We sell low-priced flying toys to beginners, and customers now ask for one that goes into a coat pocket and takes pictures.
We need a folding camera quadcopter with a plug-in obstacle head, designed for our own factory.

1. Volume is 200,000 a year. This is a cheap product, and cost matters in every piece.
2. It folds and opens by hand, without tools. Folded, with the head unplugged, it fits in 140 x 100 x 60 mm. It must stay open in flight and shut in a bag.
3. Ready to fly, with battery and head, it weighs at most 135 g.
4. It hovers for 10 minutes on one 3.7 V battery, indoors or in calm air, and can still climb when the battery is half used.
5. It holds its height and place by itself, and sends live 720p pictures to a phone. The user sets the camera by hand anywhere from level to straight down, and it stays there.
6. The obstacle head notices a wall half a metre away on any of the four sides.
7. The battery changes by hand. It charges outside the aircraft from a 5 V micro-USB B lead, at no more than 0.3 A, which is our limit for packs charged at home.
8. Propellers give way when they hit something. If one is blocked, all four stop within half a second.
9. Our stocked clip-on guards must fit. At each rotor, a guard has a tab for a slot 4 mm wide that starts 10.3 mm outboard of the rotor's axis, and an edge that goes behind a lip 3.9 mm inboard of it.
10. We mould plastics and assemble small electronics by hand. Moulds should open in two halves, with side-moving parts only where nothing else works. On our presses a long thin edge must be at least 0.3 mm thick to fill.

---

**What one rotor must lift**

I budget 110 g, but the pieces as drawn add up to about 122 g, so I size the drive for 122 g: 0.30 N a rotor. With 112 mm propellers (disc 0.0099 m²), the ideal hover power is 0.30^1.5 / √(2 × 1.2 × 0.0099) = 1.1 W each. The box limits the folded height, the ten minutes limit the power, and the price limits the motor.

| Choice | Alternative | At the brief's limits | Result |
|---|---|---|---|
| Geared 112 mm propellers | Direct drive, 55 mm | Ideal power goes with 1/diameter, so it doubles; the battery lasts about 6 minutes | Geared |
| Brushed coreless motors | Brushless | Each needs a three-phase controller, where a brushed motor needs one transistor to drive it and one to brake it | Brushed |
| Motor lying in the arm | Motor upright | With its shaft it is 20 mm long, against a pod of 14.2 mm; two stacked levels grow from 52 to about 64 mm | Lying |
| Front and rear arms on two levels | All on one level | Folded arms lie side by side; another 18 mm pod on each side takes 89 mm to about 125 mm | Two levels |

**Two layers of rotors in one box**

Each arm is 71 mm long from hinge to rotor and turns 110° on a vertical post. Rear arms fold forward first, then front arms fold rearward over them. The front pods stand 26.8 mm higher. The rear propellers top out 25.1 mm above the floor and pass under the front hinge bosses at 26.3 mm. The front pods therefore need legs 30.8 mm long, which come down behind the rear hinges when folded.

Open, the rotors stand 170 mm apart across and 128 mm fore and aft. That leaves 16 mm between front and rear blade tips.

**Turning the drive through a corner**

The motor is a bought 8 x 16 mm type, 56,000 rpm unloaded, with 0.62 mN m per ampere. An 11-tooth pinion drives a 54-tooth crown gear, 4.9 to 1. At 1 A the rotor gets 0.62 × 4.91 × 0.85 = 2.6 mN m; at an estimated 6,700 rpm in hover that is 1.8 W, against the ideal 1.1 W. Without the gear, the same torque would take over 4 A.

The gear's outer radius is 7.6 mm and the pod's wall is at 7.85 mm beside it. A 63-tooth wheel has a pitch radius of 63 × 0.25 / 2 = 7.9 mm, and would not fit.

The gear is dished round a tower that hangs from the pod's roof and holds two bronze bushes, 5 mm apart between centres. Its teeth lie over the pinion, so tooth force and lift both push its hub up against the lower bush. End play is 0.1 mm, set at assembly as the hub is pressed on. Backlash of 0.12 mm leaves room for it.

**Blades that give way**

Each blade swings about 95° either way on a 2 mm peg, and spin throws it straight. A blade weighs about 0.44 g with its centre 25 mm from the axis, so at 8,400 rpm it pulls 0.00044 × 0.025 × 880² = 8.5 N. The nylon behind the peg hole is only 0.8 mm deep and carries this as a short beam: 8.5 × 3.4 / 8 = 3.6 N mm, or about 15 MPa. The trailing edge is 0.3 mm thick measured upright, but it slopes by up to 30°, which leaves 0.3 × cos 30° = 0.26 mm across it. Our presses need 0.3 mm, so the upright size must grow to 0.35 mm, at some cost in efficiency.

**Arms that stay put**

Thrust has no moment about a vertical hinge. The motor's reaction does: 5.2 mN m at its 2 A limit, and for an instant about 14 mN m when a fast rotor is braked, once the brakes below are added. A moulded finger, 8 x 1.5 mm and about 13 mm long, springs 0.65 mm over a bump on the arm's eye. Its force is 3 × 2,200 × 2.25 × 0.65 / 13³ = 4.4 N. On the 52° holding flank, 5.4 mm from the axis, this gives about 30 mN m before friction. The flank it rides up is only 30°, so the arm clicks in more easily than it leaves. A greased O-ring under the eye adds friction and takes up play.

**Camera, head and battery**

- The camera's 4 mm trunnions carry O-rings squeezed by 20%, to hold any angle. Fixed stops end the travel at level and straight down.
- The head has four infrared emitters, keyed in turn, and one receiver with an all-round dome. A key on its neck lets it plug in only one way round.
- The battery slides in from the tail. A sprung tongue under it hooks into the belly, and a finger lifts it. Its own charger board carries the USB socket.

**Current and leads**

Four motors at 1 A and 0.56 A of electronics take 4.56 × 3.7 = 17 W. The 900 mAh cell holds 3.33 Wh, or just under 12 minutes.

Each motor has a current shunt. The processor limits it to 2 A, which is also its plug's rating, and cuts the power to all four motors after 0.2 s at that limit. The peak is then 4 × 2 + 0.56 = 8.6 A, so the battery contacts use two 5 A pins per pole, and the supply plug is a 10 A type.

Without power the free rotors coast, and the air slows them less and less. At hover drag they would stop in 0.0000008 × 700 / 0.0026 = 0.22 s, but as drag falls with the square of speed, 0.3 s after the cut they still turn at roughly 6,700 / (1 + 0.3 / 0.22) = 2,800 rpm. That misses the half second, so each motor needs a second transistor on the main board, which shorts it as the power goes. This isn't in the model yet. It must close only once the driving transistor is off, or the two would short the cell.

A blocked motor would draw 5.5 A, so its resistance is 3.7 / 5.5 = 0.67 ohm. Shorted in hover, it makes 2.14 V and drives 2.14 / 0.67 = 3.2 A, which brakes the rotor with 0.62 × 4.91 × 3.2 = 9.7 mN m. Blades, gear and armature together have an estimated 0.0000008 kg m² at the rotor, so the time constant is 0.0000008 × 700 / 0.0097 = 0.06 s. Friction, worth about 0.1 A, brings the rotor to rest after 0.06 × ln(1 + 3.2 / 0.1) = 0.2 s, or 0.4 s after the block. From 8,400 rpm the current starts at 4 A, and the arm feels 0.62 × 4.91 × 4 / 0.85 = 14 mN m. That is over too soon to heat the 2 A plug.

Motor leads run inside the arm and come out 3.6 mm from the hinge axis, where they stay within the body's wall through the whole fold. The supply and video leads lie in loops, so the shells part for service while plugged in.

**Pieces and how they are made**

| Pieces | Material | Process | What it asks of the shape |
|---|---|---|---|
| Shells, arms, covers, cap, button, head, camera housing and cradle, battery case | ABS | Injection moulding | Walls mostly 1 to 1.2 mm, draft, 3° where mould halves shut on each other |
| Nose lens | PC | Injection moulding | Drawn along its lamp's axis |
| Blades, hubs, hub plates, pinions | PA6 | Injection moulding | Blades part along their edges |
| Crown gears | Acetal | Injection moulding | All teeth face one way |
| Rotor shafts | Stainless steel 304 | Cold heading, knurling, grinding | One head, diameters that step down |
| Bushes | Sintered bronze | Pressing and sintering | Straight flutes, blunt chamfers |
| Pads | Foam | Die cutting | Flat |
| Four boards | FR4 | Etched and reflowed in panels | Rounded rectangles |

Only the battery tray needs side cores, for the gap between its latch and its closed floor. Motors, cell, camera, video module with floor-watching lens, connectors, lamps, O-rings and tapping screws are bought.

**Building and mending it**

1. Press bushes into the arm, pass the shaft up through them with its gear on, press on the hub and set the end play. Lay in the motor and screw on the cover, whose saddles clamp it.
2. Build camera, video module and battery plug into the lower shell.
3. Lay the upper shell on its roof. Fit button, board and lens, drop the arms and O-rings on their posts, and plug in the leads.
4. Close the belly with six screws. Add blades, head and battery.

A worn motor is replaced with its whole arm. Blades come off with one screw per rotor.

**Check against the brief**

| Need | Verdict |
|---|---|
| Cheap at 200,000 a year | Not costed; piece and mould prices must be worked out before release |
| Folded size | Met: 126 x 89 x 52 mm against 140 x 100 x 60, blades laid along the arms |
| Stays open and shut | To be tested; about 30 mN m against 5.2 in flight and 14 as the rotors are braked |
| 135 g | Not shown: 110 g budget, about 122 g as drawn, without the components on the boards; these must be added up, and the whole weighed |
| 10 minutes' hover | To be tested; just under 12 by the sum |
| Climbs on a half-used battery | To be tested; thrust estimated at 1.3 times the weight |
| Holds height and place, live picture | To be tested; the camera is 720p |
| Camera tilt | Range met, 0 to 90°; holding to be tested |
| Obstacle at half a metre | To be tested |
| Battery change and charging | Latch by hand and micro-USB B met; the charger sits right at 0.3 A, and must be set lower by its tolerance |
| Propellers give way | Met: hinged both ways |
| Blocked propeller | Missed as drawn: power is cut after 0.2 s at the limit, but the rotors coast on past the half second. With the braking transistors added, the sum gives 0.4 s; then to be tested |
| Guards | Slot and lip met at all four rotors; room for the guard beside the front legs to be tested |
| Moulding limits | Side cores met, on one piece; blade edge missed, 0.26 mm against 0.3, until it is thickened |

The weak spots come from my own choices, and stay open. Thrust is about 1.5 times the weight on a full cell, but only 1.3 at 3.7 V. A charge takes over 3 hours, because 900 mAh at 0.3 A cannot go faster. The eye has 0.2 mm of play on its post, which could let a rotor move about 2 mm if the O-ring goes slack; if wear tests show that, the bore must be made closer. The four motor plugs are alike, so they must be marked by corner, and assembly must check which goes where.

design.py (build123d, millimetres) builds the pieces and their assembly, and ends with product, the parts list, where each made piece names the folder of its shop programs. Its other words: bodies: what moves as one, the first standing still; joins: how the copies of a body hold; joints: a tree, each at 0 in the pose drawn; stops: copies that meet at the end of a range; couples: gears, screws, belts and cables; followers: pushed along until they touch; cables: drawn only; order: each copy with the way it comes from, and how far; show: about six seconds of the product at work; limbs: a latch, tab or flap that bends as part of its piece; yearly: how many are made in a year; spec: the ratings, loads, sizes and flows of such a product; drives: what moves each axis; tools: tool points with their payload; balances: it walks, flies, swims or balances; tolerances: datums, sizes and fits that matter, by piece. Part 1 of 3:

FILE: design.py
"""Folding camera quadcopter with a plug-in obstacle head. x is to the right, y toward the nose, z up."""

import math
from collections import namedtuple
from functools import cache

from build123d import *


# Mouldings and screws
WALL, SHELL_WALL, UPPER_WALL, RIB, SHELL_RIB = 1.0, 1.1, 1.2, 1.0, 1.2  # the upper shell's melt has the longest way
DRAFT, RIB_DRAFT, SHUT_DRAFT = 1.0, 0.6, 3.0
PLAY, TIGHT, LEAD_IN = 0.1, 0.05, 0.3
QUARTERS = [(x, y) for x in (-1, 1) for y in (-1, 1)]
SMALL_SCREW, LARGE_SCREW = 1.4, 1.7  # tapping screws
PILOT = {SMALL_SCREW: 1.1, LARGE_SCREW: 1.35}
CLEAR = {SMALL_SCREW: 1.6, LARGE_SCREW: 1.9}
HEAD_ROOM = {SMALL_SCREW: 2.9, LARGE_SCREW: 3.5}
BOSS = {SMALL_SCREW: 3.1, LARGE_SCREW: 3.6}

# Skeleton
PIVOT_X, PIVOT_Y = 22, 32  # hinge posts of the arms
ARM_L, ARM_SWEEP, ARM_FOLD = 71, 27, 110  # the folded angle
REAR_Z, FRONT_Z = 4, 30.8  # undersides of the pods

# Arm: origin under the pod on the rotor's axis, x outward
ARM_W, ARM_H, ARM_BASE, COVER_T = 10.4, 11.7, -1, 1.1
# underside and top of the root; lower ramp and upper step (from, to, skew in plan); edge radii at the root and the motor; sag of the lower edge
Arm = namedtuple("Arm", "low top ramp step root_edge edge belly")
REAR_ARM = Arm(3.8, 10.8, (-46, -52.5, 0), (-45, -54, 0), 1.2, 1.2, 0)
FRONT_ARM = Arm(2.9, 9.7, (-44.5, -49.5, 0.7), (-44, -55, 0.45), 1.5, 2.3, 0.4)
ARMS, LEVELS = {-1: REAR_ARM, 1: FRONT_ARM}, {-1: REAR_Z, 1: FRONT_Z}
BELLY_X, BELLY_ROUND = -16, 6  # where the sag begins, and its radius into the ramp
POD_R, POD_H, POD_EDGE, POD_BLEND = 9, 14.2, 2.2, 0.8
LEDGE_X, LEDGE_R, LEDGE_H = 4.6, 7.2, 7.2
GUARD_W, GUARD_X, GUARD_Z = 4, 10.3, 3.4  # catch for the clip-on guard
VENT_X, VENT_PITCH, VENT_L, VENT_W = -17.5, 5, 3.4, 2.4
EAR_X, EAR_Y, EAR_D, EAR_LOW, EAR_TOP, EAR_BOSS_TOP = -9.7, 5.8, 3.5, 0.8, 2.5, 8  # the cover's two screws beside the motor
ROOT_SCREW_X, CUP_DEPTH = -56, 1.3
ARM_RIBS, WIRE_GAP = (-32, -39), 2.4
ROOT_WALL, ROOT_TAPER = 2.3, (-37, -50)  # the side walls thicken toward the eye
EYE_BORE, EYE_LAND = 4.1, 5.9
WIRE_R, WIRE_SLOT = 3.6, 1  # the leads' way out stays inside the hood's wall through the whole fold
COVER_L = ARM_L - WIRE_R - 1.5  # the cover ends short of the eye
RING_D, RING_CORD, RING_ROOM, RING_SEAT = 4, 1, 0.8, 6.5  # O-ring 4 x 1 at each trunnion, squeezed 20%
PIVOT_RING_D, PIVOT_RING_ROOM = 3.7, 0.85  # greased O-ring 3.7 x 1: it grips its post, keeps the arm on it, and is squeezed 15%
RING_SINK = PIVOT_RING_ROOM - 2 * PLAY  # its recess under the eye
BUMP_R, BUMP_GRIP, BUMP_LEAD, CREST, HOLD_FLANK, RIDE_FLANK = 5.7, 1.4, 7.7, 0.3, 52, 30  # detent
STUB_D, STUB_L, HOOK_X, HOOK_W = 4.2, 2.8, -3.9, 2.6  # under the pod
LEG_X, FOOT_X, LEG_D, FOOT_D = 3.7, 3.2, 9.2, 5
LEG_EAR, LEG_RIB, LEG_RIB_TOP = (9, 3.2), ((-8.5, 3.2), (6.5, 4.6)), 2.9  # a fourth screw and two ribs brace the leg

# Drive: 816 coreless motor along the arm, pinion and crown gear
MOTOR_D, MOTOR_L, MOTOR_X, MOTOR_Z, MOTOR_SHAFT, MOTOR_SHAFT_L = 8, 16, -9, 5.85, 1, 4
SADDLE_X, SADDLE_TOP, MOTOR_PLAY, CLAMP_GAP = (-9.5, -20), 3.6, 0.3, 0.1  # the ear screws draw the cover's saddles onto the can across this gap
MODULE, PINION_TEETH, CROWN_TEETH, PRESSURE, SHIFT, BACKLASH = 0.25, 11, 54, 20, 0.35, 0.04
RATIO = CROWN_TEETH / PINION_TEETH
KNURL_BITE, BORE_BAND = 0.08, 0.035  # the bores of pinion, crown gear and hub lie this far under their knurls' crests, and are held to plus or minus the band
PINION_FROM, PINION_L, PINION_BORE = 0.6, 2.7, MOTOR_SHAFT - KNURL_BITE
CROWN_IN, CROWN_OUT, CROWN_WEB, CROWN_HUB, CROWN_LOW, DISH_R, CROWN_BACKLASH = 6.6, 7.6, 0.9, 3.4, 1.5, 3.55, 0.12
SHAFT_D, JOURNAL_D, SHAFT_TOP, SHAFT_HEAD_D, SHAFT_HEAD_H, SHAFT_EDGE, KNURL_L = 1.5, 1.45, 14.6, 2, 0.6, 0.15, 3.2
HUB_SEAT_D, SHAFT_PLAY = 1.4, 0.1  # the end play is set to each rotor as its hub is pressed on
BUSH_D, BUSH_L, BUSH_Z, BUSH_EDGE, BUSH_FLAT = 4.5, 2, (4.7, 9.7), 0.2, 0.35
BUSH_SEAT, FLUTES, FLUTE_R, FLUTE_DEPTH = 4.44, 12, 1.1, 0.2
WELL_D, TOWER_BORE = 5.2, 3
CROWN_TOP, WELL_Z = BUSH_Z[0], BUSH_Z[1] + BUSH_L  # the gear lies over the pinion, so tooth force and lift both hold it against the lower bush
NECK_LOW = WELL_Z + SHAFT_PLAY

# Propeller
NECK_D, HUB_W, HUB_LOW, HUB_TOP, HUB_MEET, PLATE_LOW, PLATE_TOP = 4.4, 6.2, 15.7, 17.2, 19, 19.7, 21.1
BLADE_R, PEG_D, PEG_SINK, LUG_IN, LUG_OUT = 4.7, 2, 0.4, 1.2, 2.1
HUB_BORE_TOP = SHAFT_TOP + 0.8  # the shaft's tip never bottoms
LOBE_W, LOBE_T, LOBE_L, LOBE_FLAT, BLADE_SWING = 4.6, 2.2, 6, 1.9, 95
CAMBER = 0.06  # share of the chord
BLADE_LAND = 0.3  # thickness of the trailing edge, the least that fills
AEROFOIL = ((0.04, 0.7), (0.16, 0.97), (0.36, 1), (0.62, 0.98), (0.85, 0.85))  # place along the chord, and share of the greatest thickness there
BLADE_Z, PLATE_SEAT = (HUB_TOP + PLATE_LOW) / 2, 19.95
BLADE_SAG = math.degrees(math.atan2(PLATE_LOW - HUB_TOP - LOBE_T, HUB_W))  # at rest a blade hangs on its hub's edge, and still clears the arm
BLADE_ROWS = [  # span, leading edge, trailing edge, height, pitch, thickness
    (3.4, 1.9, -1.9, -0.2, 8, 0.9), (5.5, 3.6, -4.2, -0.3, 12, 1.0), (8, 4.9, -6.6, -0.3, 15, 1.0), (11.5, 5.5, -7.4, -0.2, 17.5, 0.95), (16, 5.5, -7.0, -0.2, 17.5, 0.9),
    (23, 5.2, -6.1, -0.4, 16.5, 0.8), (32, 4.6, -5.0, -0.9, 14.5, 0.7), (42, 3.9, -3.9, -1.6, 13, 0.6), (51.5, 3.3, -2.9, -2.3, 12, 0.5)]
ROTORS = {  # side, end, hand (1 turns anticlockwise from above), heading of the hub, swing of each blade
    "front left": (-1, 1, -1, 77, (20, -27)), "front right": (1, 1, 1, -42, (-2, -3)),
    "rear left": (-1, -1, 1, -25, (-75, -17)), "rear right": (1, -1, -1, 40, (-69, 20))}

# Body
TAIL, NOSE, BELLY = -49, 76, 8
TAIL_SEAM, SEAM_STEP, SEAM_RISE = 19.4, ((23.2, -48), (15.6, -42)), (-22.7, 12)
REAR_SLOT = (REAR_Z + REAR_ARM.low - 2 * PLAY, REAR_Z + REAR_ARM.top + 3 * PLAY)
FRONT_SLOT = (FRONT_Z + FRONT_ARM.low - 2 * PLAY, FRONT_Z + FRONT_ARM.top + 2 * PLAY)
SEAM = FRONT_SLOT[0]
SPINE_ROWS = [  # y, roof, half widths of the roof, the side strip and the wall's foot
    (-39, 38, 12, 16.5, 17.2), (-26, 43.2, 12.2, 16.8, 17.8), (-13, 47.1, 12.4, 17.1, 18.6), (0, 49.3, 12.7, 17.5, 20), (13, 50.3, 13, 17.9, 22.2),
    (26, 50.9, 13, 18, 22), (39, 50.3, 13, 18, 21), (52, 47.8, 13, 17.8, 20)]
TAIL_ROW, SPINE_FOOT, STRIP_DROP, GROOVE = (-50, 27.3, 12, 16.4, 16.9), 10, 3, 0.3
HOOD_ROWS = [  # y, half width, height of the corner, how far it is rounded down the side and across the top, height of the crown
    (2, 27.5, 43.3, 0.8, 0.8, 46.6), (11, 27.5, 43.5, 0.8, 0.8, 46.8), (20, 27.5, 43.9, 0.8, 0.8, 47.3), (28.5, 27.5, 45.6, 2.6, 3, 48.9), (37, 27.5, 48.6, 5.8, 6.4, 50.9),
    (46, 27.5, 50.1, 7.6, 8, 51.7), (55, 26.6, 49.5, 8, 8.4, 51.1), (63, 24.7, 47.6, 7.5, 8.2, 49.2), (71, 20.8, 44.4, 6, 7, 46), (78, 14.8, 40.5, 4, 5, 42)]
HOOD_FULL, HOOD_BACK, HOOD_LINE = 0.7, ((18, 12), (27.5, 21)), (23, 18.4, 22, 33)  # its panel line: y, from and to x, and on to y
CHIN_SIDE, CHIN_LOW, CHIN_FULL = SEAM - 0.8, 26.8, 0.6
SHOULDER, SHOULDER_BULGE = [(0, TAIL), (16.2, TAIL), (28.4, -32.5), (28.4, -27), (18, -15)], 0.9
# Faces on top of a shoulder: an arc (x, z) in the plane of the tail, and how steeply it is swept forward
SHOULDER_FACET = (((11.5, 28), (21, 21.7), (29.5, 6.6)), 0.6)  # the pointed facet along its rear edge
SHOULDER_CREST = (((11, 40), (20, 34.2), (30, 40)), -1)  # the facet's back, which falls into the scoop
SHOULDER_SCOOP = (((11, 32.6), (20, 25.2), (30, 18.2)), 0.11)
RIDGE_INNER, RIDGE_OUTER = (((19, 24.6), (24, 25.8), (31, 28)), 0), (((10, 38.4), (24, 25.6), (30.5, 18.4)), 0)
SHOULDER_LOW, SHOULDER_RAMP = ((18, 3.7), (25, 4.5), (28.4, 6.8)), ((-22, 3.7), (-14, 8.4))
PANEL, PANEL_PROUD, PANEL_ROUND, PANEL_BEVEL = [(16.5, 21), (18.9, 4.3), (25.4, 5.4), (27.3, 7), (27.5, 21)], 0.9, 2, 20  # raised on the rear of each lower shoulder
FOOT_IN, FOOT_W, FOOT_L = 14.2, 2.4, 7
TUB_X, TUB_LEAN, TUB_EDGE, TUB_RAMP, TUB_CORNER = 17, 0.09, 2.4, ((53, BELLY), (75, 22)), ((19.4, 66), (13.5, 75.5))  # the belly ahead of the tail
ROLL_W, ROLL_R, ROLL_TOP, CAP_W, CAP_LOW, CAP_BACK, CAP_PEG = 24, 4.2, 34.6, 13.8, 28.4, -41.9, (3, -45.3)
POST_D, POST_SINK, POST_EDGE, POST_RIB, NOSE_SCREW, CHIN_BOSS_Z = 3.9, 1, 0.5, 2.9, (21.5, 51), 26.3
FINGER_R, FINGER_NOSE, FINGER_T, FINGER_W, FINGER_L, FINGER_TIP = 5.8, 5.05, 1.5, 8, 13.4, {1: 4.6, -1: 5.6}
FOLD_PAD_X, FOLD_PAD_Y = (17.3, 18.5), (9.5, 14.2)  # backs the wall that stops a folded front arm
GUIDE_Y, GUIDE_X, RAIL_X = (-12, 8), 12.4, 11.5
GUIDE_RAMP, SIDE_GUIDE_Y, SIDE_RAMP = (4.5, 2), (-6, 14), (7.5, 5)  # run and rise of the ramps that lead the battery in
GRILLE_Y, GRILLE_PITCH, GRILLE_L, GRILLE_W = (-19, -2), 3, 7, 1.4

# Battery
PACK_W, PACK_LOW, PACK_TOP, PACK_FRONT, PACK_EDGE, PACK_WALL, BAY_PLAY = 27.6, 14.6, 25.3, 27, 1, 1.0, 0.25
PACK_BEVEL, PACK_NOSE = 0.7, 1.5  # the bevel passes the bay's round corners however the pack lies; the nose's chamfers
STEM_W, STEM_LOW, STEM_T, END_T = 15.2, 8.3, 1.8, 1.2
TONGUE_W, TONGUE_T, TONGUE_Z, TONGUE_END, BARB_Y, BARB_Z, BARB_PLAY, NOTCH_END = 9, 1.5, 9.35, -24, -28, 8.2, 0.3, -32.5
PRESS_Y, LATCH_STOPS, LATCH_LIFT, TONGUE_GUSSET = -36.8, (-31.5, -25), 4, 0.5  # the latch's finger pad, and two ribs under the pack that stop it
CELL, CELL_Y, CELL_PAD = (25, 50, 8), -21.5, (18, 16, 1)  # 802550 pouch with 0.7 of room to swell
BOARD_T, BOARD_CORNER, FOAM_CORNER = 0.8, 1.5, 1
PACK_BOARD, PACK_BOARD_Y, PACK_BOARD_Z, PACK_PEG = (24.6, 21), 15.4, 16.6, (9.9, -8.2)
OUTLET_X, USB_X, POWER_PITCH, OUTLET_L, CELL_PADS = -4.6, 7, 2.54, 8.5, [(-2.6, -4.2), (10.4, -4.2)]
THERMISTOR_AT, BEAD_D, BEAD_Z, FINE_PITCH = (-5.7, -8.2), 2, 3, 1.27  # its bead lies against the middle of the cell's end
CHARGER_BOARD, LINK_Y, LINK_H = (10.6, 13.2), 3.4, 2.5  # it stands over the battery board on a three-pin header
CHARGE_LAMP_AT, CHARGE_WINDOW = (3.1, -0.6), 1.6
BAY_PLUG_Y, BAY_PLUG_EAR = PACK_FRONT + 2.6, 7.6

# Main board and what meets it
BOARD_W, BOARD_REAR, BOARD_FRONT, BOARD_Z = 24, -17, 47, 39
BOARD_SCREWS = [(side * 9, y) for side in (-1, 1) for y in (-14, 44)]
PH_PITCH, PH_H, PH_SIDES, PH_PLUG_H = 2, 6, (-2.8, 1.7), 8  # JST PH sockets
ZH_PITCH, ZH_H, ZH_SIDES, ZH_PLUG_H = 1.5, 4.5, (-2.2, 1.3), 6  # JST ZH socket of the nose lamp, which takes no motor's plug
VH_PITCH, VH_PIN, VH_BASE, VH_H, VH_SIDES, VH_PLUG_H = 3.96, 1.14, 3.2, 10.9, (-4.8, 2, 3.7), 16.5  # JST VH socket of the supply
SOCKETS = {"front left": (-9, 31, 90), "front right": (9, 31, 90), "rear left": (-9, -6, 90), "rear right": (9, -6, 90), "lamp": (0, 28, 0), "video": (0, 33.7, 0), "power": (0, 42.5, 180)}
ANTENNA_PAD, BAROMETER, BARO_PAD, BARO_ROOM = (10.2, 23.5), (0, 14.2), (5, 5, 4), 3  # soft open-cell foam, squeezed 25% round the sensor
BUTTON_Y, BUTTON_D, BUTTON_FLANGE, BUTTON_TOP, BUTTON_COLLAR, BUTTON_PLAY, BUTTON_TRAVEL, SWITCH_H = -10, 7, 8.6, 49.2, 44.8, 0.3, 0.25, 1.5
VIDEO, VIDEO_Y, VIDEO_Z, VIDEO_SCREWS, FLOW_D, FLAT_CABLE_X = (20, 22), -10.5, 11.8, ((-7.6, 0), (7.6, 0)), 6, -4

# Obstacle head: origin in its middle
HEAD_Y, HEAD_Z, HEAD_L = 9, 58, 23.2
HEAD_ROWS = [(12, 18.2, 8.4), (9.5, 21, 10.8), (5.5, 23, 12.3), (0, 23.4, 12.6)]  # from the middle, width, height
HEAD_NECK, HEAD_SEAT, HEAD_GRIP, HEAD_KEY, HEAD_TAB = (11.4, 8), 46.5, 3.4, 1.2, 10.2
LAMP_D, SLEEVE_D, SLEEVE_L, LAMP_TIP, LEAD_R, LEAD_PITCH, RECEIVER_Y, RECEIVER_TOP = 3, 3.8, 5, 12.6, 6.2, 2.54, 3.6, 9
HEAD_BOARD, HEAD_BOARD_Z, HEAD_POST, HEADER_PITCH, HEAD_SOCKET_H = 16.4, -3, 7, 2, 4.3

# Camera and nose
CAMERA_Y, CAMERA_Z, CAMERA_W, CAMERA_R, CAMERA_FRONT, CAMERA_TILT = 66, 25.1, 20, 7, 9, 90
TRUNNION_D, TRUNNION_L, CHEEK_X, BAY_BACK, TILT_STOP_X = RING_D, 2.8, CAMERA_W / 2 + RING_ROOM, 57.6, 6
SENSOR, SENSOR_L, SENSOR_Y, BARREL_D, CAMERA_PEG = 8, 4, 1.5, 6.4, (7.7, 4)
CRADLE_SCREW, CRADLE_FRONT, CRADLE_T = (13.2, 70.5), 72.5, 1.3
LENS_W, LENS_H, LENS_FLANGE, LENS_LAMP_Z = 18, 3, 20, 37.4


def lean(height, draft=DRAFT):
    return abs(height) * math.tan(math.radians(draft))


def polar(r, angle):
    return r * math.cos(math.radians(angle)), r * math.sin(math.radians(angle))


def inset(points, by):
    """A polygon with each side moved inward."""
    sides = list(zip(points, [*points[1:], points[0]]))
    way = math.copysign(1, sum(a[0] * b[1] - a[1] * b[0] for a, b in sides))
    normals = [(way * (a[1] - b[1]) / math.dist(a, b), way * (b[0] - a[0]) / math.dist(a, b)) for a, b in sides]
    corners = zip(points, [normals[-1], *normals], normals)
    return [tuple(p[i] + by * (m[i] + n[i]) / (1 + m[0] * n[0] + m[1] * n[1]) for i in (0, 1)) for p, m, n in corners]


def prism(points, z0, z1, draft=0.0):
    """A polygon drawn at z0 and extruded to z1; a positive draft narrows it on the way."""
    near, far = [(*p, z0) for p in points], [(*p, z1) for p in inset(points, lean(z1 - z0, draft))]
    loops = [near, far, *([near[k - 1], near[k], far[k], far[k - 1]] for k in range(len(points)))]
    return Solid(Shell([Face(Wire.make_polygon(loop)) for loop in loops])).fix()


def pad(x0, x1, y0, y1, z0, z1, draft=0.0):
    return prism([(x0, y0), (x1, y0), (x1, y1), (x0, y1)], z0, z1, draft)


def pin(at, d, z0, z1, draft=0.0):
    """A round boss, peg or hole, d across at z0; a positive draft narrows it toward z1."""
    base, h = Plane((*at, z0), x_dir=(1, 0, 0), z_dir=(0, 0, z1 - z0)), abs(z1 - z0)
    return Solid.make_cone(d / 2, d / 2 - lean(h, draft), h, base) if draft else Solid.make_cylinder(d / 2, h, base)


def lead_in(at, d, mouth, way, size=LEAD_IN):
    """The chamfer at the mouth of a hole that runs up (way 1) or down (-1)."""
    return pin(at, d + 2 * size, mouth, mouth + way * (size + PLAY), 45)


def pilot(at, screw, mouth, floor):
    """The cored hole in which a tapping screw forms its thread."""
    return pin(at, PILOT[screw] + lean(floor - mouth, RIB_DRAFT), mouth, floor, RIB_DRAFT)


def rod(a, b, d):
    return Solid.make_cylinder(d / 2, math.dist(a, b), Plane(a, z_dir=Vector(b) - Vector(a)))


def across_x(points, half):
    """A side view (y, z) extruded to both sides."""
    return Solid.extrude(Face(Wire.make_polygon([(-half, y, z) for y, z in points])), (2 * half, 0, 0))


def toward_x(points, reach, draft):
    """A side view (y, z) drawn in the middle and extruded to the right; a positive draft narrows it on the way."""
    return Plane.YZ * prism(points, 0, reach, draft)


def across_y(points, half, skew=0.0):
    """A side view (x, z) extruded to both sides, askew in plan."""
    return Solid.extrude(Face(Wire.make_polygon([(x + skew * half, -half, z) for x, z in points])), (-2 * skew * half, 2 * half, 0))


def pair(*solids):
    """Features of the right side, and their twins on the left."""
    return [s for solid in solids for s in (solid, solid.mirror(Plane.YZ))]


def upright(a, b, z, draft):
    """The wall through a and b in plan, with the outside on its right; a positive draft leans it in at the top."""
    return (*a, z), (b[1] - a[1], a[0] - b[0], lean(math.dist(a, b), draft))


def slope_x(a, b):
    """The plane along y through a and b (x, z), with the outside on its right."""
    return (a[0], 0, a[1]), (b[1] - a[1], 0, a[0] - b[0])


def slope_y(a, b):
    """The plane along x through a and b (y, z), with the outside on its right."""
    return (0, *a), (0, b[1] - a[1], a[0] - b[0])


def trimmed(solid, planes, wall=0.0, both=True):
    """What lies a wall's thickness inside the planes, and inside their twins on the left."""
    for point, normal in planes:
        for side in (1, -1) if both and abs(normal[0]) > 1e-9 else (1,):
            n = Vector(side * normal[0], *normal[1:]).normalized()
            solid = solid.split(Plane(Vector(side * point[0], *point[1:]) - n * wall, z_dir=n), Keep.BOTTOM)
    return solid


def rates(rows, column):
    """How fast a column of the rows changes along the first."""
    near = [(rows[max(k - 1, 0)], rows[min(k + 1, len(rows) - 1)]) for k in range(len(rows))]
    return [(b[column] - a[column]) / (b[0] - a[0]) for a, b in near]


# ---- Arms


def below_arm(shape, rise=0.0):
    """All that lies under the arm's stepped lower edge."""
    (start, end, skew), sag, half = shape.ramp, shape.belly, 30
    shift = rise * math.tan(math.atan2((shape.low + sag) * math.hypot(1, skew), start - end) / 2) * math.hypot(1, skew)
    foot, level = (start + shift, rise - sag), (BELLY_X, rise)
    with BuildSketch() as side:
        with BuildLine():
            Polyline(foot, (end + shift, shape.low + rise), (-130, shape.low + rise), (-130, -60), (60, -60), (60, rise), level if sag else foot)
            if sag:
                ThreePointArc(level, ((BELLY_X + foot[0]) / 2, rise - 0.85 * sag), foot)
        make_face()
        if sag:
            fillet(side.vertices().sort_by_distance((*foot, 0))[0], BELLY_ROUND - rise)
    return Solid.extrude(Plane.XZ.shift_origin((skew * half, 0, 0)).offset(half) * side.face(), (-2 * skew * half, 2 * half, 0))


def pod_outline(wall):
    """The pod's lower part: the drum, drawn out into a ledge."""
    turn = math.degrees(math.acos((POD_R - LEDGE_R) / LEDGE_X))
    a, b = polar(POD_R - wall, turn), polar(LEDGE_R - wall, turn)
    with BuildSketch() as outline:
        with BuildLine():
            ThreePointArc(a, (wall - POD_R, 0), (a[0], -a[1]))
            Line((a[0], -a[1]), (LEDGE_X + b[0], -b[1]))
            ThreePointArc((LEDGE_X + b[0], -b[1]), (LEDGE_X + LEDGE_R - wall, 0), (LEDGE_X + b[0], b[1]))
            Line((LEDGE_X + b[0], b[1]), a)
        make_face()
    return outline.sketch


def arm_section(x, top, edge, wall, skew=0.0):
    """The arm's section at x: leaning sides, and a top with round edges."""
    r, top = edge - 0.8 * wall, top - wall
    half = lambda z: ARM_W / 2 - wall - lean(1) * z
    corner = [(half(top - r), top - r), (half(top - r) - 0.3 * r, top - 0.3 * r), (half(top - r) - r, top)]
    right, left = ([Vector(x - skew * s * y, s * y, z) for y, z in [(half(ARM_BASE), ARM_BASE), *corner]] for s in (1, -1))
    return Wire([Edge.make_line(*right[:2]), Edge.make_three_point_arc(*right[1:]), Edge.make_line(right[3], left[3]), Edge.make_three_point_arc(*left[:0:-1]), Edge.make_line(left[1], left[0]), Edge.make_line(left[0], right[0])])


@cache
def arm_body(shape, wall=0.0):
    """The arm's skin with its eye and pod, or the room a wall inside it."""
    start, end, skew = shape.step
    root, step = arm_section(-ARM_L, shape.top, shape.root_edge, wall), []
    for k in range(7):
        s = (1 - math.cos(k * math.pi / 6)) / 2
        step.append(arm_section(end + (start - end) * k / 6, shape.top + s * (ARM_H - shape.top), shape.root_edge + s * (shape.edge - shape.root_edge), wall, skew))
    with BuildPart() as body:
        # root, a rounded step, and the deep part round the motor
        add([Solid.make_loft([root, step[0]], ruled=True), Solid.make_loft(step), Solid.make_loft([step[-1], arm_section(0, ARM_H, shape.edge, wall)], ruled=True)])
        revolve(Face(root).split(Plane.XZ, Keep.BOTTOM), Axis((-ARM_L, 0, 0), (0, 0, 1)), 180)
        with BuildSketch(Plane.XZ) as drum:
            Polygon((0, ARM_BASE), *((POD_R - wall - lean(1) * z, z) for z in (ARM_BASE, POD_H - wall)), (0, POD_H - wall), align=None)
            fillet(drum.vertices().group_by(Axis.Y)[-1].sort_by(Axis.X)[-1], POD_EDGE - wall)
        revolve(axis=Axis.Z)
        if not wall:
            fillet([e for e in body.edges() if -POD_R < e.center().X < -POD_R / 2 and WALL < e.center().Z and e.bounding_box().size.Y < ARM_W], POD_BLEND)
        extrude(pod_outline(wall + PLAY / 2), amount=LEDGE_H - wall, dir=(0, 0, 1), taper=DRAFT)
    return body.part


def saddles(half, z0, z1, draft):
    """Two ribs, cut to the motor's 8 mm can; the front one lies between the ear screws."""
    can = rod((MOTOR_X + 2, 0, MOTOR_Z), (MOTOR_X - MOTOR_L, 0, MOTOR_Z), MOTOR_D)
    return [pad(x - SHELL_RIB / 2, x + SHELL_RIB / 2, -half, half, z0, z1, draft) - can for x in SADDLE_X]


def root_walls(gap=0.0):
    """The solid eye and the thick walls of the root, round the leads' channel."""
    start, end = ROOT_TAPER
    side = [(start, ARM_W / 2 - WALL / 2), (end, ARM_W / 2 - ROOT_WALL), (EYE_LAND / 2 - ARM_L, ARM_W / 2 - ROOT_WALL)]
    channel = inset(side + [(x, -y) for x, y in side[::-1]], gap)
    return pad(-ARM_L - ARM_W, start - WALL, -ARM_W, ARM_W, ARM_BASE, POD_H) - prism(channel, ARM_BASE, POD_H, 0 if gap else DRAFT)


def ear_notches(end):
    notches = [pad(EAR_X - EAR_D / 2 - PLAY, EAR_X + EAR_D / 2 + PLAY, side * 3, side * (EAR_Y + EAR_D / 2), -1, EAR_TOP) for side in (-1, 1)]
    outward = Rot(0, 0, math.degrees(math.atan2(LEG_EAR[1], LEG_EAR[0] - LEDGE_X)))
    return notches + [Pos(*LEG_EAR) * outward * pad(0, EAR_D / 2 + PLAY, -EAR_D / 2 - PLAY, EAR_D / 2 + PLAY, -1, COVER_T)] * (end > 0)


def ear_pilots(end):
    pilots = [pin((EAR_X, side * EAR_Y), PILOT[SMALL_SCREW], EAR_TOP, EAR_BOSS_TOP - WALL) for side in (-1, 1)]
    return pilots + [pin(LEG_EAR, PILOT[SMALL_SCREW], COVER_T, LEDGE_H - 2 * WALL)] * (end > 0)


def arm_openings(shape):
    """Openings from above: the hub's well, the upper bush's seat, the tower's bore, the pivot's bore and the guard's catch."""
    return [
        pin((0, 0), WELL_D, WELL_Z, POD_H + 1, -DRAFT),
        pin((0, 0), BUSH_SEAT, BUSH_Z[1], WELL_Z),
        pin((0, 0), TOWER_BORE, BUSH_Z[0] + BUSH_L, BUSH_Z[1], -DRAFT),
        pin((-ARM_L, 0), EYE_BORE, shape.low + RING_SINK, POD_H, -RIB_DRAFT),
        lead_in((-ARM_L, 0), EYE_BORE, shape.top + PLAY / 2, -1, LEAD_IN + PLAY),
        pad(GUARD_X, GUARD_X + 3, -GUARD_W / 2, GUARD_W / 2, GUARD_Z, LEDGE_H + 1, -SHUT_DRAFT)]


def bumps(end):
    """The two detent bumps on a right arm's eye: the finger rides up the shallow flank, and holds behind the steep one."""
    hold, ride = (CREST / 2 + 1 / math.tan(math.radians(flank)) for flank in (HOLD_FLANK, RIDE_FLANK))
    for turn, way in ((180 - ARM_SWEEP + BUMP_LEAD, end), (180 - ARM_SWEEP + ARM_FOLD - BUMP_LEAD, -end)):
        bump = [(BUMP_R, -way * CREST / 2), (BUMP_R, way * CREST / 2), (BUMP_R - 1, way * ride), (BUMP_R - 1, -way * hold)]
        yield Pos(-ARM_L, 0) * Rot(0, 0, end * turn) * prism(bump, ARMS[end].low, FINGER_TIP[end] + BUMP_GRIP, RIB_DRAFT)


@cache
def right_arm(end):
    shape, half = ARMS[end], ARM_W / 2 - WALL / 2
    with BuildPart() as inside:
        # bearing tower, root, and the inner bosses of the cover's screws
        add([pin((0, 0), BUSH_D + 2 * RIB, BUSH_Z[0], POD_H, -RIB_DRAFT), pin((0, 0), WELL_D + 2 * WALL, WELL_Z - WALL, POD_H, -DRAFT)])
        add([root_walls() - below_arm(shape), pin((ROOT_SCREW_X, 0), BOSS[SMALL_SCREW], shape.low + CUP_DEPTH + WALL, POD_H, -RIB_DRAFT)])
        if end > 0:
            add(pin(LEG_EAR, BOSS[SMALL_SCREW], COVER_T, LEDGE_H, -RIB_DRAFT))
        # the motor lies in two saddles, between two end stops
        add(saddles(half, MOTOR_Z, POD_H, -RIB_DRAFT))
        add([pad(x, x + RIB, -half, half, MOTOR_Z + 2.2, POD_H, -RIB_DRAFT) for x in (MOTOR_X + TIGHT, MOTOR_X - MOTOR_L - MOTOR_PLAY - RIB)])
        # ribs that seat the cover and guide the leads
        for side in (-1, 1):
            add([pad(x - RIB / 2, x + RIB / 2, side * WIRE_GAP / 2, side * half, 0, POD_H, -RIB_DRAFT) - below_arm(shape, COVER_T) for x in ARM_RIBS])
            add(pad(POD_R - 0.3, LEDGE_X + LEDGE_R, side * 2.8, side * (2.8 + RIB), COVER_T, LEDGE_H, -RIB_DRAFT))
        add(arm_body(shape, WALL / 2), mode=Mode.INTERSECT)
    with BuildPart() as arm:
        add(arm_body(shape))
        # screw bosses beside the motor
        for side in (-1, 1):
            add(pin((EAR_X, side * EAR_Y), BOSS[SMALL_SCREW], EAR_TOP, EAR_BOSS_TOP, DRAFT))
            chamfer([e for e in arm.edges(Select.LAST).filter_by(GeomType.CIRCLE) if abs(e.center().Z - EAR_BOSS_TOP) < 0.01], 0.4)
        add(list(bumps(end)))
        add([arm_body(shape, WALL), below_arm(shape), *ear_notches(end)], mode=Mode.SUBTRACT)
        add(inside.part)
        add([*arm_openings(shape), pin((0, 0), BUSH_SEAT, BUSH_Z[0], BUSH_Z[0] + BUSH_L), pin((-ARM_L, 0), RING_SEAT, shape.low, shape.low + RING_SINK)], mode=Mode.SUBTRACT)
        add(ear_pilots(end), mode=Mode.SUBTRACT)
        add(pin((ROOT_SCREW_X, 0), PILOT[SMALL_SCREW], shape.low, POD_H), mode=Mode.SUBTRACT)
        # vents over the motor, and the leads' way out beside the pivot
        with BuildSketch(Plane.XY.offset(ARM_H - WALL - PLAY)), Locations((VENT_X, 0)), GridLocations(VENT_PITCH, 0, 3, 1):
            RectangleRounded(VENT_L, VENT_W, 0.5)
        with BuildSketch(Plane.XY.offset(shape.top - WALL - PLAY)), Locations((WIRE_R - ARM_L, 0)):
            RectangleRounded(WIRE_SLOT, WIRE_GAP, 0.4)
        extrude(amount=2 * WALL, mode=Mode.SUBTRACT)
    return arm.part


def mirrored(part):
    with BuildPart() as twin:
        add(mirror(part, Plane.XZ, mode=Mode.PRIVATE))
    return twin.part


def make_front_right_arm():
    return right_arm(1)


def make_front_left_arm():
    return mirrored(right_arm(1))


def make_rear_right_arm():
    return right_arm(-1)


def make_rear_left_arm():
    return mirrored(right_arm(-1))


def leg_body(wall=0.0):
    with BuildPart() as leg:
        for x, z, d in ((FOOT_X, wall - FRONT_Z, FOOT_D), (LEG_X, WALL / 2 + wall, LEG_D)):
            with BuildSketch(Plane.XY.offset(z)), Locations((x, 0)):
                Circle(d / 2 - wall)
        loft()
        fillet(leg.edges().group_by(Axis.Z)[0], 1.3 - wall)
    return leg.part


def stub_body(wall=0.0):
    with BuildPart() as stub:
        add(pin((0, 0), STUB_D - 2 * wall, wall - STUB_L, WALL / 2 + wall))
        fillet(stub.edges().group_by(Axis.Z)[0], 1.2 - wall)
    return stub.part


def hook_window():
    return pad(HOOK_X - 1.2, HOOK_X, -HOOK_W / 2 - PLAY, HOOK_W / 2 + PLAY, RIB - STUB_L, WALL + 1)


@cache
def arm_cover(end):
    shape, edge = ARMS[end], WALL + 1.5 * PLAY
    with BuildPart() as cover:
        with BuildSketch(Plane.XY.offset(ARM_BASE)):
            add(pod_outline(edge))
            Rectangle(COVER_L, ARM_W - 2 * edge, align=(Align.MAX, Align.CENTER))
        extrude(amount=shape.top - ARM_BASE)
        add(below_arm(shape, COVER_T), mode=Mode.INTERSECT)
        add([below_arm(shape), root_walls(2.5 * PLAY)], mode=Mode.SUBTRACT)
        # ears and cup for three screws
        for side in (-1, 1):
            add([pin((EAR_X, side * EAR_Y), EAR_D, EAR_LOW, EAR_TOP - CLAMP_GAP), pad(EAR_X - EAR_D / 2, EAR_X + EAR_D / 2, side * 3, side * EAR_Y, EAR_LOW, EAR_TOP - CLAMP_GAP)])
            add(pin((EAR_X, side * EAR_Y), CLEAR[SMALL_SCREW], 0, EAR_TOP), mode=Mode.SUBTRACT)
        add(pin((ROOT_SCREW_X, 0), HEAD_ROOM[SMALL_SCREW] + 2 * RIB, shape.low, shape.low + CUP_DEPTH + WALL))
        add([pin((ROOT_SCREW_X, 0), HEAD_ROOM[SMALL_SCREW], 0, shape.low + CUP_DEPTH), pin((ROOT_SCREW_X, 0), CLEAR[SMALL_SCREW], 0, shape.top)], mode=Mode.SUBTRACT)
        # saddles that face the arm's, and clamp the motor
        add(saddles(MOTOR_D / 2 - 2 * PLAY, COVER_T / 2, SADDLE_TOP, RIB_DRAFT))
        # stub round the shaft's head, hook for the guard, and the front arm's leg with its ribs and ear
        add([stub_body(), pad(HOOK_X, HOOK_X + RIB, -HOOK_W / 2, HOOK_W / 2, -STUB_L, 0), pad(HOOK_X - 1, HOOK_X, -HOOK_W / 2, HOOK_W / 2, -STUB_L, RIB - STUB_L)])
        if end > 0:
            for side in (-1, 1):
                add(prism([(x, side * (y + way * SHELL_RIB / 2)) for way in (1, -1) for x, y in LEG_RIB[::way]], COVER_T, LEG_RIB_TOP))
            add([leg_body(), pin(LEG_EAR, EAR_D - PLAY, 0, COVER_T)])
            add([leg_body(WALL), pin(LEG_EAR, CLEAR[SMALL_SCREW], 0, COVER_T)], mode=Mode.SUBTRACT)
        add([stub_body(RIB), pin((0, 0), SHAFT_HEAD_D + 1, CROWN_LOW - SHAFT_HEAD_H - 0.3, CROWN_LOW), hook_window()], mode=Mode.SUBTRACT)
    return cover.part


def make_front_right_cover():
    return arm_cover(1)


def make_front_left_cover():
    return mirrored(arm_cover(1))


def make_rear_cover():
    return arm_cover(-1)


# ---- Drives

PITCH_R = MODULE * PINION_TEETH / 2
BASE_R = PITCH_R * math.cos(math.radians(PRESSURE))
PINION_ROOT, PINION_TIP = PITCH_R + (SHIFT - 1.25) * MODULE, PITCH_R + (SHIFT + 0.85) * MODULE
CROWN_ROOT = MOTOR_Z + PITCH_R + (SHIFT + 1.45) * MODULE
CROWN_TIP = MOTOR_Z + PITCH_R + (SHIFT - 0.85) * MODULE
DISH_FLOOR = CROWN_TOP - 3 * PLAY


def half_tooth(r):
    """Half the angle, in radians, that a pinion tooth fills at radius r."""
    involute = lambda a: math.tan(a) - a
    thick = MODULE * (math.pi / 2 + 2 * SHIFT * math.tan(math.radians(PRESSURE))) - BACKLASH
    return thick / (2 * PITCH_R) + involute(math.radians(PRESSURE)) - involute(math.acos(min(BASE_R / r, 1)))


def make_pinion():
    root, tip, step = PINION_ROOT, PINION_TIP, 360 / PINION_TEETH
    with BuildPart() as pinion:
        with BuildSketch():
            with BuildLine():
                for k in range(PINION_TEETH):
                    flank = lambda r, side, tooth=k: polar(r, tooth * step + side * math.degrees(half_tooth(r)))
                    for side in (-1, 1):
                        Line(flank(root, side), flank(BASE_R, side))
                        ThreePointArc(flank(BASE_R, side), flank((BASE_R + tip) / 2, side), flank(tip, side))
                    Line(flank(tip, -1), flank(tip, 1))
                    ThreePointArc(flank(root, 1), polar(root, (k + 0.5) * step), flank(root, -1, k + 1))
            make_face()
            Circle(PINION_BORE / 2, mode=Mode.SUBTRACT)
        extrude(amount=PINION_L)
        chamfer(min(pinion.edges().group_by(Axis.Z)[0].filter_by(lambda e: e.is_closed), key=lambda e: e.radius), 0.1)
    return pinion.part


def crown_section(r):
    """A crown tooth at radius r: the rack that rolls with the pinion there."""
    rolling = r / RATIO
    flank = math.tan(math.acos(BASE_R / rolling))
    half = rolling * (math.pi / PINION_TEETH - half_tooth(rolling)) - CROWN_BACKLASH / 2
    wide = lambda z: half + (z - MOTOR_Z - rolling) * flank
    root = CROWN_ROOT + 0.02
    return Face(Wire.make_polygon([(r, -wide(root), root), (r, wide(root), root), (r, wide(CROWN_TIP), CROWN_TIP), (r, -wide(CROWN_TIP), CROWN_TIP)]))


@cache
def make_crown_gear():
    """Dished round the bearing tower, with its teeth under the brim."""
    brim, under, bore = CROWN_ROOT + CROWN_WEB, DISH_FLOOR - CROWN_WEB, (SHAFT_D - KNURL_BITE) / 2
    flare = lean(brim - DISH_FLOOR)
    with BuildPart() as tooth:
        loft([crown_section(CROWN_IN), crown_section(CROWN_OUT - 0.05)], ruled=True)
    with BuildPart() as gear:
        with BuildSketch(Plane.XZ):
            Polygon((bore, CROWN_LOW), (CROWN_HUB / 2, CROWN_LOW), (CROWN_HUB / 2, under), (DISH_R + CROWN_WEB - 0.4, under), (DISH_R + CROWN_WEB, under + 0.4), (DISH_R + CROWN_WEB + flare, CROWN_ROOT),
                    (CROWN_OUT, CROWN_ROOT), (CROWN_OUT, brim), (DISH_R + flare + LEAD_IN, brim), (DISH_R + flare, brim - LEAD_IN), (DISH_R, DISH_FLOOR), (CROWN_HUB / 2, DISH_FLOOR),
                    (CROWN_HUB / 2, CROWN_TOP), (bore, CROWN_TOP), align=None)
        revolve(axis=Axis.Z)
        chamfer(gear.edges().group_by(Axis.Z)[0].sort_by(SortBy.RADIUS)[0], 0.2)
        with PolarLocations(0, CROWN_TEETH):
            add(tooth.part)
    return gear.part


def shaft_profile(journal=JOURNAL_D):
    """Head, knurled seat of the crown gear, journal, and knurled seat of the hub; the origin is on the head's bearing face."""
    head, seat, run, tip = SHAFT_HEAD_D / 2, SHAFT_D / 2, journal / 2, HUB_SEAT_D / 2
    step, top = NECK_LOW - CROWN_LOW, SHAFT_TOP - CROWN_LOW
    return [(0, -SHAFT_HEAD_H), (head - SHAFT_EDGE, -SHAFT_HEAD_H), (head, SHAFT_EDGE - SHAFT_HEAD_H), (head, 0), (seat, 0), (seat, KNURL_L),
            *([(run, KNURL_L)] if run < seat else []), (run, step), (tip, step), (tip, top - 2 * SHAFT_EDGE), (tip - SHAFT_EDGE, top), (0, top)]


def make_rotor_shaft():
    # both knurls are drawn plain at their crests' diameter
    with BuildPart() as shaft:
        with BuildSketch(Plane.XZ):
            Polygon(*shaft_profile(), align=None)
        revolve(axis=Axis.Z)
    return shaft.part


def bush_outline():
    """A straight knurl, formed by the die; its narrow crests bite into the arm without splitting it."""
    with BuildSketch() as outline:
        Circle(BUSH_D / 2)
        with PolarLocations(BUSH_D / 2 - FLUTE_DEPTH + FLUTE_R, FLUTES):
            Circle(FLUTE_R, mode=Mode.SUBTRACT)
    return outline.sketch


def make_bush():
    with BuildPart() as bush:
        extrude(bush_outline(), amount=BUSH_L)
        add(pin((0, 0), SHAFT_D, 0, BUSH_L), mode=Mode.SUBTRACT)
        # at each end a chamfer that ends in a flat, which spares the punch a feather edge
        with BuildSketch(Plane.XZ):
            r = BUSH_D / 2 - BUSH_FLAT
            for end, way in ((0, 1), (BUSH_L, -1)):
                Polygon(*[(r - BUSH_EDGE, end), (BUSH_D, end), (BUSH_D, end + way * BUSH_EDGE), (r, end + way * BUSH_EDGE)][::way], align=None)
        revolve(axis=Axis.Z, mode=Mode.SUBTRACT)
    return bush.part


def make_motor():
    with BuildPart() as motor:
        add(pin((0, 0), MOTOR_D, -MOTOR_L, 0))
        chamfer(motor.edges().filter_by(GeomType.CIRCLE), 0.3)
        add(pin((0, 0), 2.6, 0, 0.4))
        add(pin((0, 0), MOTOR_SHAFT + 0.06, 2 - MOTOR_L, 0.4), mode=Mode.SUBTRACT)
    return motor.part


def make_motor_shaft():
    # its end is knurled for the pinion, and drawn plain at the crests' diameter
    with BuildPart() as shaft:
        add(pin((0, 0), MOTOR_SHAFT, 2.05 - MOTOR_L, MOTOR_SHAFT_L))
        chamfer(shaft.edges().group_by(Axis.Z)[-1], 0.1)
    return shaft.part


# ---- Propellers


def make_hub():
    with BuildPart() as hub:
        with BuildSketch(Plane.XY.offset(HUB_LOW)):
            SlotCenterToCenter(2 * BLADE_R, HUB_W)
        extrude(amount=HUB_TOP - HUB_LOW)
        chamfer(hub.edges().group_by(Axis.Z)[0], 0.5)
        with BuildSketch(Plane.XZ):
            Polygon((0, NECK_LOW), (NECK_D / 2 - 0.3, NECK_LOW), (NECK_D / 2 - 0.05, NECK_LOW + 0.3), (NECK_D / 2, HUB_LOW - 0.7), (HUB_W / 2 - 0.6, HUB_LOW), (HUB_W / 2 - 0.6, HUB_TOP), (NECK_D / 2, HUB_TOP),
                    (NECK_D / 2, HUB_MEET), (0, HUB_MEET), align=None)
        revolve(axis=Axis.Z)
        add(pad(-LUG_IN, LUG_IN, -HUB_W / 2, HUB_W / 2, HUB_TOP, HUB_MEET - 0.3))
        # the blades' pegs stand on the hub, so that the blades lie located before the plate comes
        add([pin((side * BLADE_R, 0), PEG_D, HUB_TOP, PLATE_LOW + PEG_SINK) for side in (-1, 1)])
        chamfer(hub.edges().group_by(Axis.Z)[-1], LEAD_IN)
        # the shaft's bore runs on into the screw's pilot, through which the end play is set
        add([pin((0, 0), HUB_SEAT_D - KNURL_BITE, NECK_LOW, HUB_BORE_TOP), pin((0, 0), PILOT[SMALL_SCREW], HUB_BORE_TOP, HUB_MEET)], mode=Mode.SUBTRACT)
        chamfer(hub.edges().group_by(Axis.Z)[0].sort_by(SortBy.RADIUS)[0], 0.2)
    return hub.part


def make_hub_plate():
    with BuildPart() as plate:
        with BuildSketch(Plane.XY.offset(PLATE_LOW)):
            SlotCenterToCenter(2 * BLADE_R, HUB_W)
        extrude(amount=PLATE_TOP - PLATE_LOW)
        fillet(plate.edges().group_by(Axis.Z)[-1], 0.3)
        add([pin((side * BLADE_R, 0), PEG_D + PLAY, PLATE_LOW, PLATE_LOW + PEG_SINK + PLAY) for side in (-1, 1)], mode=Mode.SUBTRACT)
        add(pin((0, 0), NECK_D, HUB_MEET, PLATE_LOW))
        # four lugs straddle the hub's bar, and stop the blades
        add([pad(x * (LUG_IN + PLAY), x * LUG_OUT, y * NECK_D / 2, y * HUB_W / 2, HUB_TOP + PLAY / 2, PLATE_LOW) for x in (-1, 1) for y in (-1, 1)])
        add([pin((0, 0), HEAD_ROOM[SMALL_SCREW], PLATE_SEAT, PLATE_TOP), pin((0, 0), CLEAR[SMALL_SCREW], HUB_MEET, PLATE_TOP)], mode=Mode.SUBTRACT)
    return plate.part


def blade_rows(count=14):
    """The blade's rows at even steps along a smooth curve through the given ones."""
    slopes = list(zip(*(rates(BLADE_ROWS, column) for column in range(6))))
    rows = []
    for step in range(count):
        x = BLADE_ROWS[0][0] + (BLADE_ROWS[-1][0] - BLADE_ROWS[0][0]) * step / (count - 1)
        k = max(k for k, row in enumerate(BLADE_ROWS[:-1]) if row[0] <= x)
        h = BLADE_ROWS[k + 1][0] - BLADE_ROWS[k][0]
        t = (x - BLADE_ROWS[k][0]) / h
        rows.append([a + t * t * (3 - 2 * t) * (b - a) + h * t * (1 - t) * ((1 - t) * p - t * q) for a, b, p, q in zip(*BLADE_ROWS[k:k + 2], *slopes[k:k + 2])])
    return rows


def camber_line(row):
    """Leading edge, middle and trailing edge of a blade's section."""
    x, lead, trail, z, pitch, _ = row
    rise = math.tan(math.radians(pitch))
    return [Vector(x, y, z + y * rise + bow * CAMBER * (lead - trail)) for y, bow in ((lead, -0.5), ((lead + trail) / 2, 0.5), (trail, -0.5))]


def blade_section(row):
    """A cambered aerofoil: round nose, thickest at a third of the chord, thin trailing edge."""
    lead, middle, trail = camber_line(row)
    camber = Edge.make_three_point_arc(lead, middle, trail)
    stations = [*((along, share * row[5]) for along, share in AEROFOIL), (1 - BLADE_LAND / 3 / camber.length, BLADE_LAND)]
    over, under = ([camber @ along + Vector(0, 0, side * thick / 2) for along, thick in stations] for side in (1, -1))
    steps = [math.sqrt(along) for along in (*(along for along, _ in AEROFOIL), 1)]
    skin = Edge.make_spline([*over[::-1], lead, *under], parameters=[*(-step for step in steps[::-1]), 0, *steps])
    return Wire([skin, Edge.make_three_point_arc(under[-1], trail, over[-1])])

@cache
def make_blade_b():
    """Turns anticlockwise from above."""
    with BuildPart() as blade:
        with BuildSketch():
            with Locations((LOBE_L / 2, 0)):
                SlotCenterToCenter(LOBE_L, LOBE_W)
            # a flat behind the pivot keeps the gate's stub off the hub
            with Locations((-LOBE_FLAT, 0)):
                Rectangle(LOBE_W, LOBE_W, align=(Align.MAX, Align.CENTER), mode=Mode.SUBTRACT)
        extrude(amount=LOBE_T / 2, both=True)
        add(Solid.make_loft([blade_section(row) for row in blade_rows()]))
        add(pin((0, 0), PEG_D + 2 * PLAY, -LOBE_T, LOBE_T), mode=Mode.SUBTRACT)
    return blade.part


def make_blade_a():
    return mirrored(make_blade_b())


# ---- Body

SHELL_SCREWS = [(PIVOT_X, -PIVOT_Y, REAR_SLOT[0]), (PIVOT_X, PIVOT_Y, SEAM), (*NOSE_SCREW, SEAM)]  # right side: x, y, top of the lower boss
BAY_W, BAY_LOW, BAY_TOP = PACK_W + 2 * BAY_PLAY, PACK_LOW - PLAY, PACK_TOP + BAY_PLAY
OUTLET_Z = PACK_BOARD_Z + BOARD_T + POWER_PITCH / 2
PLUG_SEAT, PLUG_EAR_Y = OUTLET_Z - POWER_PITCH / 2 - 0.5, BAY_PLUG_Y + 1.5


def spine_section(row, rate, wall):
    """Flat roof, two bevelled strips with a groove between them, and the side wall."""
    y, top, roof, strip, foot = row
    crease = roof + 0.45 * (strip - roof)
    groove = [(crease, top - 0.8 - wall * GROOVE / 2)] if wall else [(crease - GROOVE, top - 0.65), (crease - PLAY, top - 0.8 - GROOVE), (crease + GROOVE, top - 0.95)]
    half = [(roof, top), *groove, (strip, top - STRIP_DROP), (foot, SPINE_FOOT)]
    thick = math.hypot(1, rate)
    outline = inset([(x, z / thick) for x, z in half + [(-x, z) for x, z in half[::-1]]], wall)
    return Wire.make_polygon([(x, y, z * thick) for x, z in outline])


def cowl(sides, wall, way):
    """The hood (way 1) or the chin (-1), from the right side of each section: y, half width, the four points of its corner, and how high the arch between the corners is drawn."""
    sections = []
    for y, half, bend, arch in sides:
        right, left = ([Vector(s * x, y, z) for x, z in [(half + lean(2, 2), SEAM - 2 * way), *bend]] for s in (1, -1))
        sections.append(Wire([Edge.make_line(*right[:2]), Edge.make_bezier(*right[1:]), Edge.make_bezier(right[-1], Vector(0, y, arch), left[-1]), Edge.make_bezier(*left[:0:-1]),
                              Edge.make_line(left[1], left[0]), Edge.make_line(left[0], right[0])]))
    return trimmed(Solid.make_loft(sections), [upright(*HOOD_BACK, SEAM, 2 * way)], wall)


def hood(wall=0.0):
    """Square-cornered at its back face, it swells into one dome over the nose."""
    sides = []
    for (y, half, corner, down, across, crown), taper, swell, rise in zip(HOOD_ROWS, *(rates(HOOD_ROWS, column) for column in (1, 2, 5))):
        half, corner, crown = half - wall * math.hypot(1, taper), corner - wall * math.hypot(1, swell, 0.2), crown - wall * math.hypot(1, rise)
        down, across = down - wall * 0.4, across - wall * 0.4
        edge = half - lean(corner - SEAM, 2)
        fall = (crown - corner) * (1 - across / edge) ** 2
        low, top = Vector(edge + lean(down, 2), corner - down), Vector(edge - across, crown - fall)
        tip = Vector(edge, top.Y - 2 * fall * across / top.X)
        sides.append((y, half, [(p.X, p.Y) for p in (low, low + (tip - low) * HOOD_FULL, top + (tip - top) * HOOD_FULL, top)], crown + fall))
    return cowl(sides, wall, 1)


def chin(wall=0.0):
    sides, side, floor = [], CHIN_SIDE + wall * 0.3, CHIN_LOW + wall
    for (y, half, *_), taper in zip(HOOD_ROWS, rates(HOOD_ROWS, 1)):
        half -= wall * math.hypot(1, taper)
        edge, drop = half - lean(SEAM - side, 2), CHIN_FULL * (side - floor)
        sides.append((y, half, [(edge, side), (edge - lean(drop, 2), side - drop), (8 + CHIN_FULL * (edge - 8), floor), (8, floor)], floor))
    return cowl(sides, wall, -1)


def shoulder_walls(z, draft):
    return [upright(a, b, z, draft) for a, b in zip(SHOULDER, SHOULDER[1:])]


def tail_roll(width, wall=0.0, proud=0.0, low=CAP_LOW - 4, back=CAP_BACK + 4):
    """The rounded lip over the battery."""
    rear, top = TAIL + 0.3 - proud + wall, ROLL_TOP + proud - wall
    with BuildPart() as roll:
        add(pad(wall - width / 2, width / 2 - wall, rear, back, low, top, DRAFT))
        fillet(roll.edges().filter_by(Axis.X).group_by(Axis.Z)[-1].sort_by(Axis.Y)[0], ROLL_R + proud - wall)
    return roll.part


def under_face(face, wall):
    """All that lies a wall's thickness under one of the right shoulder's upper faces."""
    arc, rise = face
    a, b, c = (Vector(x, TAIL - 2, z - 2 * rise - wall * math.hypot(1, rise, slope)) for (x, z), slope in zip(arc, rates(arc, 1)))
    corners = [c, Vector(c.X, c.Y, -40), Vector(a.X, a.Y, -40), a]
    return Solid.extrude(Face(Wire([Edge.make_three_point_arc(a, b, c), *(Edge.make_line(p, q) for p, q in zip(corners, corners[1:]))])), (0, 45, 45 * rise))


def upper_shoulder(wall):
    """A bowed rear wall under a pointed facet; on top a scoop beside the spine, and a ridge that runs out forward."""
    start, end = map(Vector, SHOULDER[1:3])
    along = (end - start).normalized()
    out = Vector(along.Y, -along.X)
    a, b, c = (p - out * wall for p in (start - along * 3 - out * 0.7 * SHOULDER_BULGE, (start + end) / 2 + out * SHOULDER_BULGE, end + along * 3 - out * 0.7 * SHOULDER_BULGE))
    with BuildPart() as shoulder:
        with BuildSketch(Plane.XY.offset(REAR_SLOT[1] - 5)):
            with BuildLine():
                ThreePointArc(a, b, c)
                Polyline(c, (c.X, -8), (8, -8), (8, a.Y), a)
            make_face()
        extrude(amount=25, dir=(0, 0, 1), taper=DRAFT)
        add(under_face(SHOULDER_SCOOP, wall) + under_face(SHOULDER_CREST, wall) + under_face(RIDGE_INNER, wall), mode=Mode.INTERSECT)
        for face in (RIDGE_OUTER, SHOULDER_FACET):
            add(under_face(face, wall), mode=Mode.INTERSECT)
    return trimmed(shoulder.part.solid(), shoulder_walls(REAR_SLOT[1], DRAFT)[2:], wall, both=False)


@cache
def upper_body(wall=0.0):
    """The skin above the seam, or the room a wall inside it."""
    steep = (SPINE_ROWS[0][1] - TAIL_ROW[1]) / (SPINE_ROWS[0][0] - TAIL_ROW[0])
    sections = [spine_section(row, rate, wall) for row, rate in zip(SPINE_ROWS, [steep, *rates(SPINE_ROWS, 1)[1:]])]
    with BuildPart() as body:
        add([Solid.make_loft(sections), trimmed(Solid.make_loft([spine_section(TAIL_ROW, steep, wall), sections[0]], ruled=True), shoulder_walls(REAR_SLOT[1], DRAFT)[1:2], wall + 2 * PLAY)])
        add(pair(upper_shoulder(wall)))
        add(tail_roll(ROLL_W, wall))
        add(hood(wall))
    return trimmed(body.part.solid(), [shoulder_walls(TAIL_SEAM, DRAFT)[0], upright((1, NOSE), (0, NOSE), SEAM, 8)], wall)


@cache
def lower_body(wall=0.0):
    """The skin below the seam, or the room a wall inside it."""
    walls = shoulder_walls(REAR_SLOT[1], -DRAFT)
    with BuildPart() as tub:
        with BuildSketch(Plane.XZ) as section:
            flank = [(TUB_X + TUB_LEAN * (z - BELLY), z) for z in (BELLY, SEAM + 3)]
            Polygon(*inset(flank + [(-x, z) for x, z in flank[::-1]], wall), align=None)
            fillet(section.vertices().group_by(Axis.Y)[0], TUB_EDGE - wall)
        extrude(amount=NOSE + 1, both=True)
    shoulder = [*walls[1:], *(slope_x(*SHOULDER_LOW[k:k + 2]) for k in (0, 1)), upright((FOOT_IN, 1), (FOOT_IN, 0), BELLY, -DRAFT), slope_y(*SHOULDER_RAMP)]
    with BuildPart() as body:
        add(trimmed(tub.part.solid(), [upright(*SHOULDER[1:3], REAR_SLOT[1], -DRAFT), slope_y(*TUB_RAMP), upright(*TUB_CORNER, SEAM, -5)], wall))
        add(pair(trimmed(pad(10, 40, TAIL - 1, -8, 0, TAIL_SEAM + 2), shoulder, wall, both=False)))
        add(chin(wall))
    return trimmed(body.part.solid(), [shoulder_walls(TAIL_SEAM, -DRAFT)[0], upright((1, NOSE), (0, NOSE), SEAM, -4)], wall)


@cache
def below_seam():
    """All that lies under the seam, which steps up at the tail and climbs along the waist."""
    with BuildPart() as below:
        add(across_x([(-110, -40), (-110, REAR_SLOT[1]), (SEAM_RISE[0], REAR_SLOT[1]), (SEAM_RISE[1], SEAM), (130, SEAM), (130, -40)], 80))
        step = [(SEAM_STEP[0][0], -110), *SEAM_STEP]
        add(prism(step + [(-x, y) for x, y in step[::-1]], REAR_SLOT[1], TAIL_SEAM, SHUT_DRAFT))
    return below.part


def arm_slots(end, z0, z1):
    """The room that two arms swing through; its ends are their stops, and open toward the seam."""
    touch = FRONT_ARM.top - FRONT_ARM.root_edge if end > 0 else REAR_ARM.low
    half = ARM_W / 2 - lean(touch) + end * lean(LEVELS[end] + touch - z0, SHUT_DRAFT)
    opened, shut = ARM_SWEEP, ARM_SWEEP - ARM_FOLD
    ray = lambda turn, along, aside: tuple(a + b for a, b in zip(polar(along, turn), polar(aside, turn + 90)))
    sector = [ray(opened, 0, half), ray(opened, 14, half), polar(20, (opened + shut) / 2), ray(shut, 24, half), ray(shut, 24, -half), ray(shut, 0, -half)]
    return pair(prism([(PIVOT_X + x, end * (PIVOT_Y + y)) for x, y in sector], z0, z1, end * SHUT_DRAFT))


def rounded_pad(size, at, radius, z0, z1, draft=0.0):
    with BuildPart() as block:
        with BuildSketch(Plane.XY.offset(z0)), Locations(at):
            RectangleRounded(*size, radius)
        extrude(amount=abs(z1 - z0), dir=(0, 0, z1 - z0), taper=draft)
    return block.part.solid()


def upper_notches():
    """Notches in the upper shell's rim: battery, front arms, nose lens."""
    with BuildPart() as bay:
        add(pad(-BAY_W / 2, BAY_W / 2, TAIL - 3, TAIL + 6, BAY_TOP, BAY_TOP - 10, -SHUT_DRAFT))
        fillet(bay.edges().filter_by(Axis.Y).group_by(Axis.Z)[-1], PACK_EDGE)
    return [bay.part, *arm_slots(1, SEAM - 1, FRONT_SLOT[1]), pad(-LENS_W / 2 - PLAY, LENS_W / 2 + PLAY, NOSE - 3, NOSE + 3, SEAM - 1, SEAM + LENS_H)]
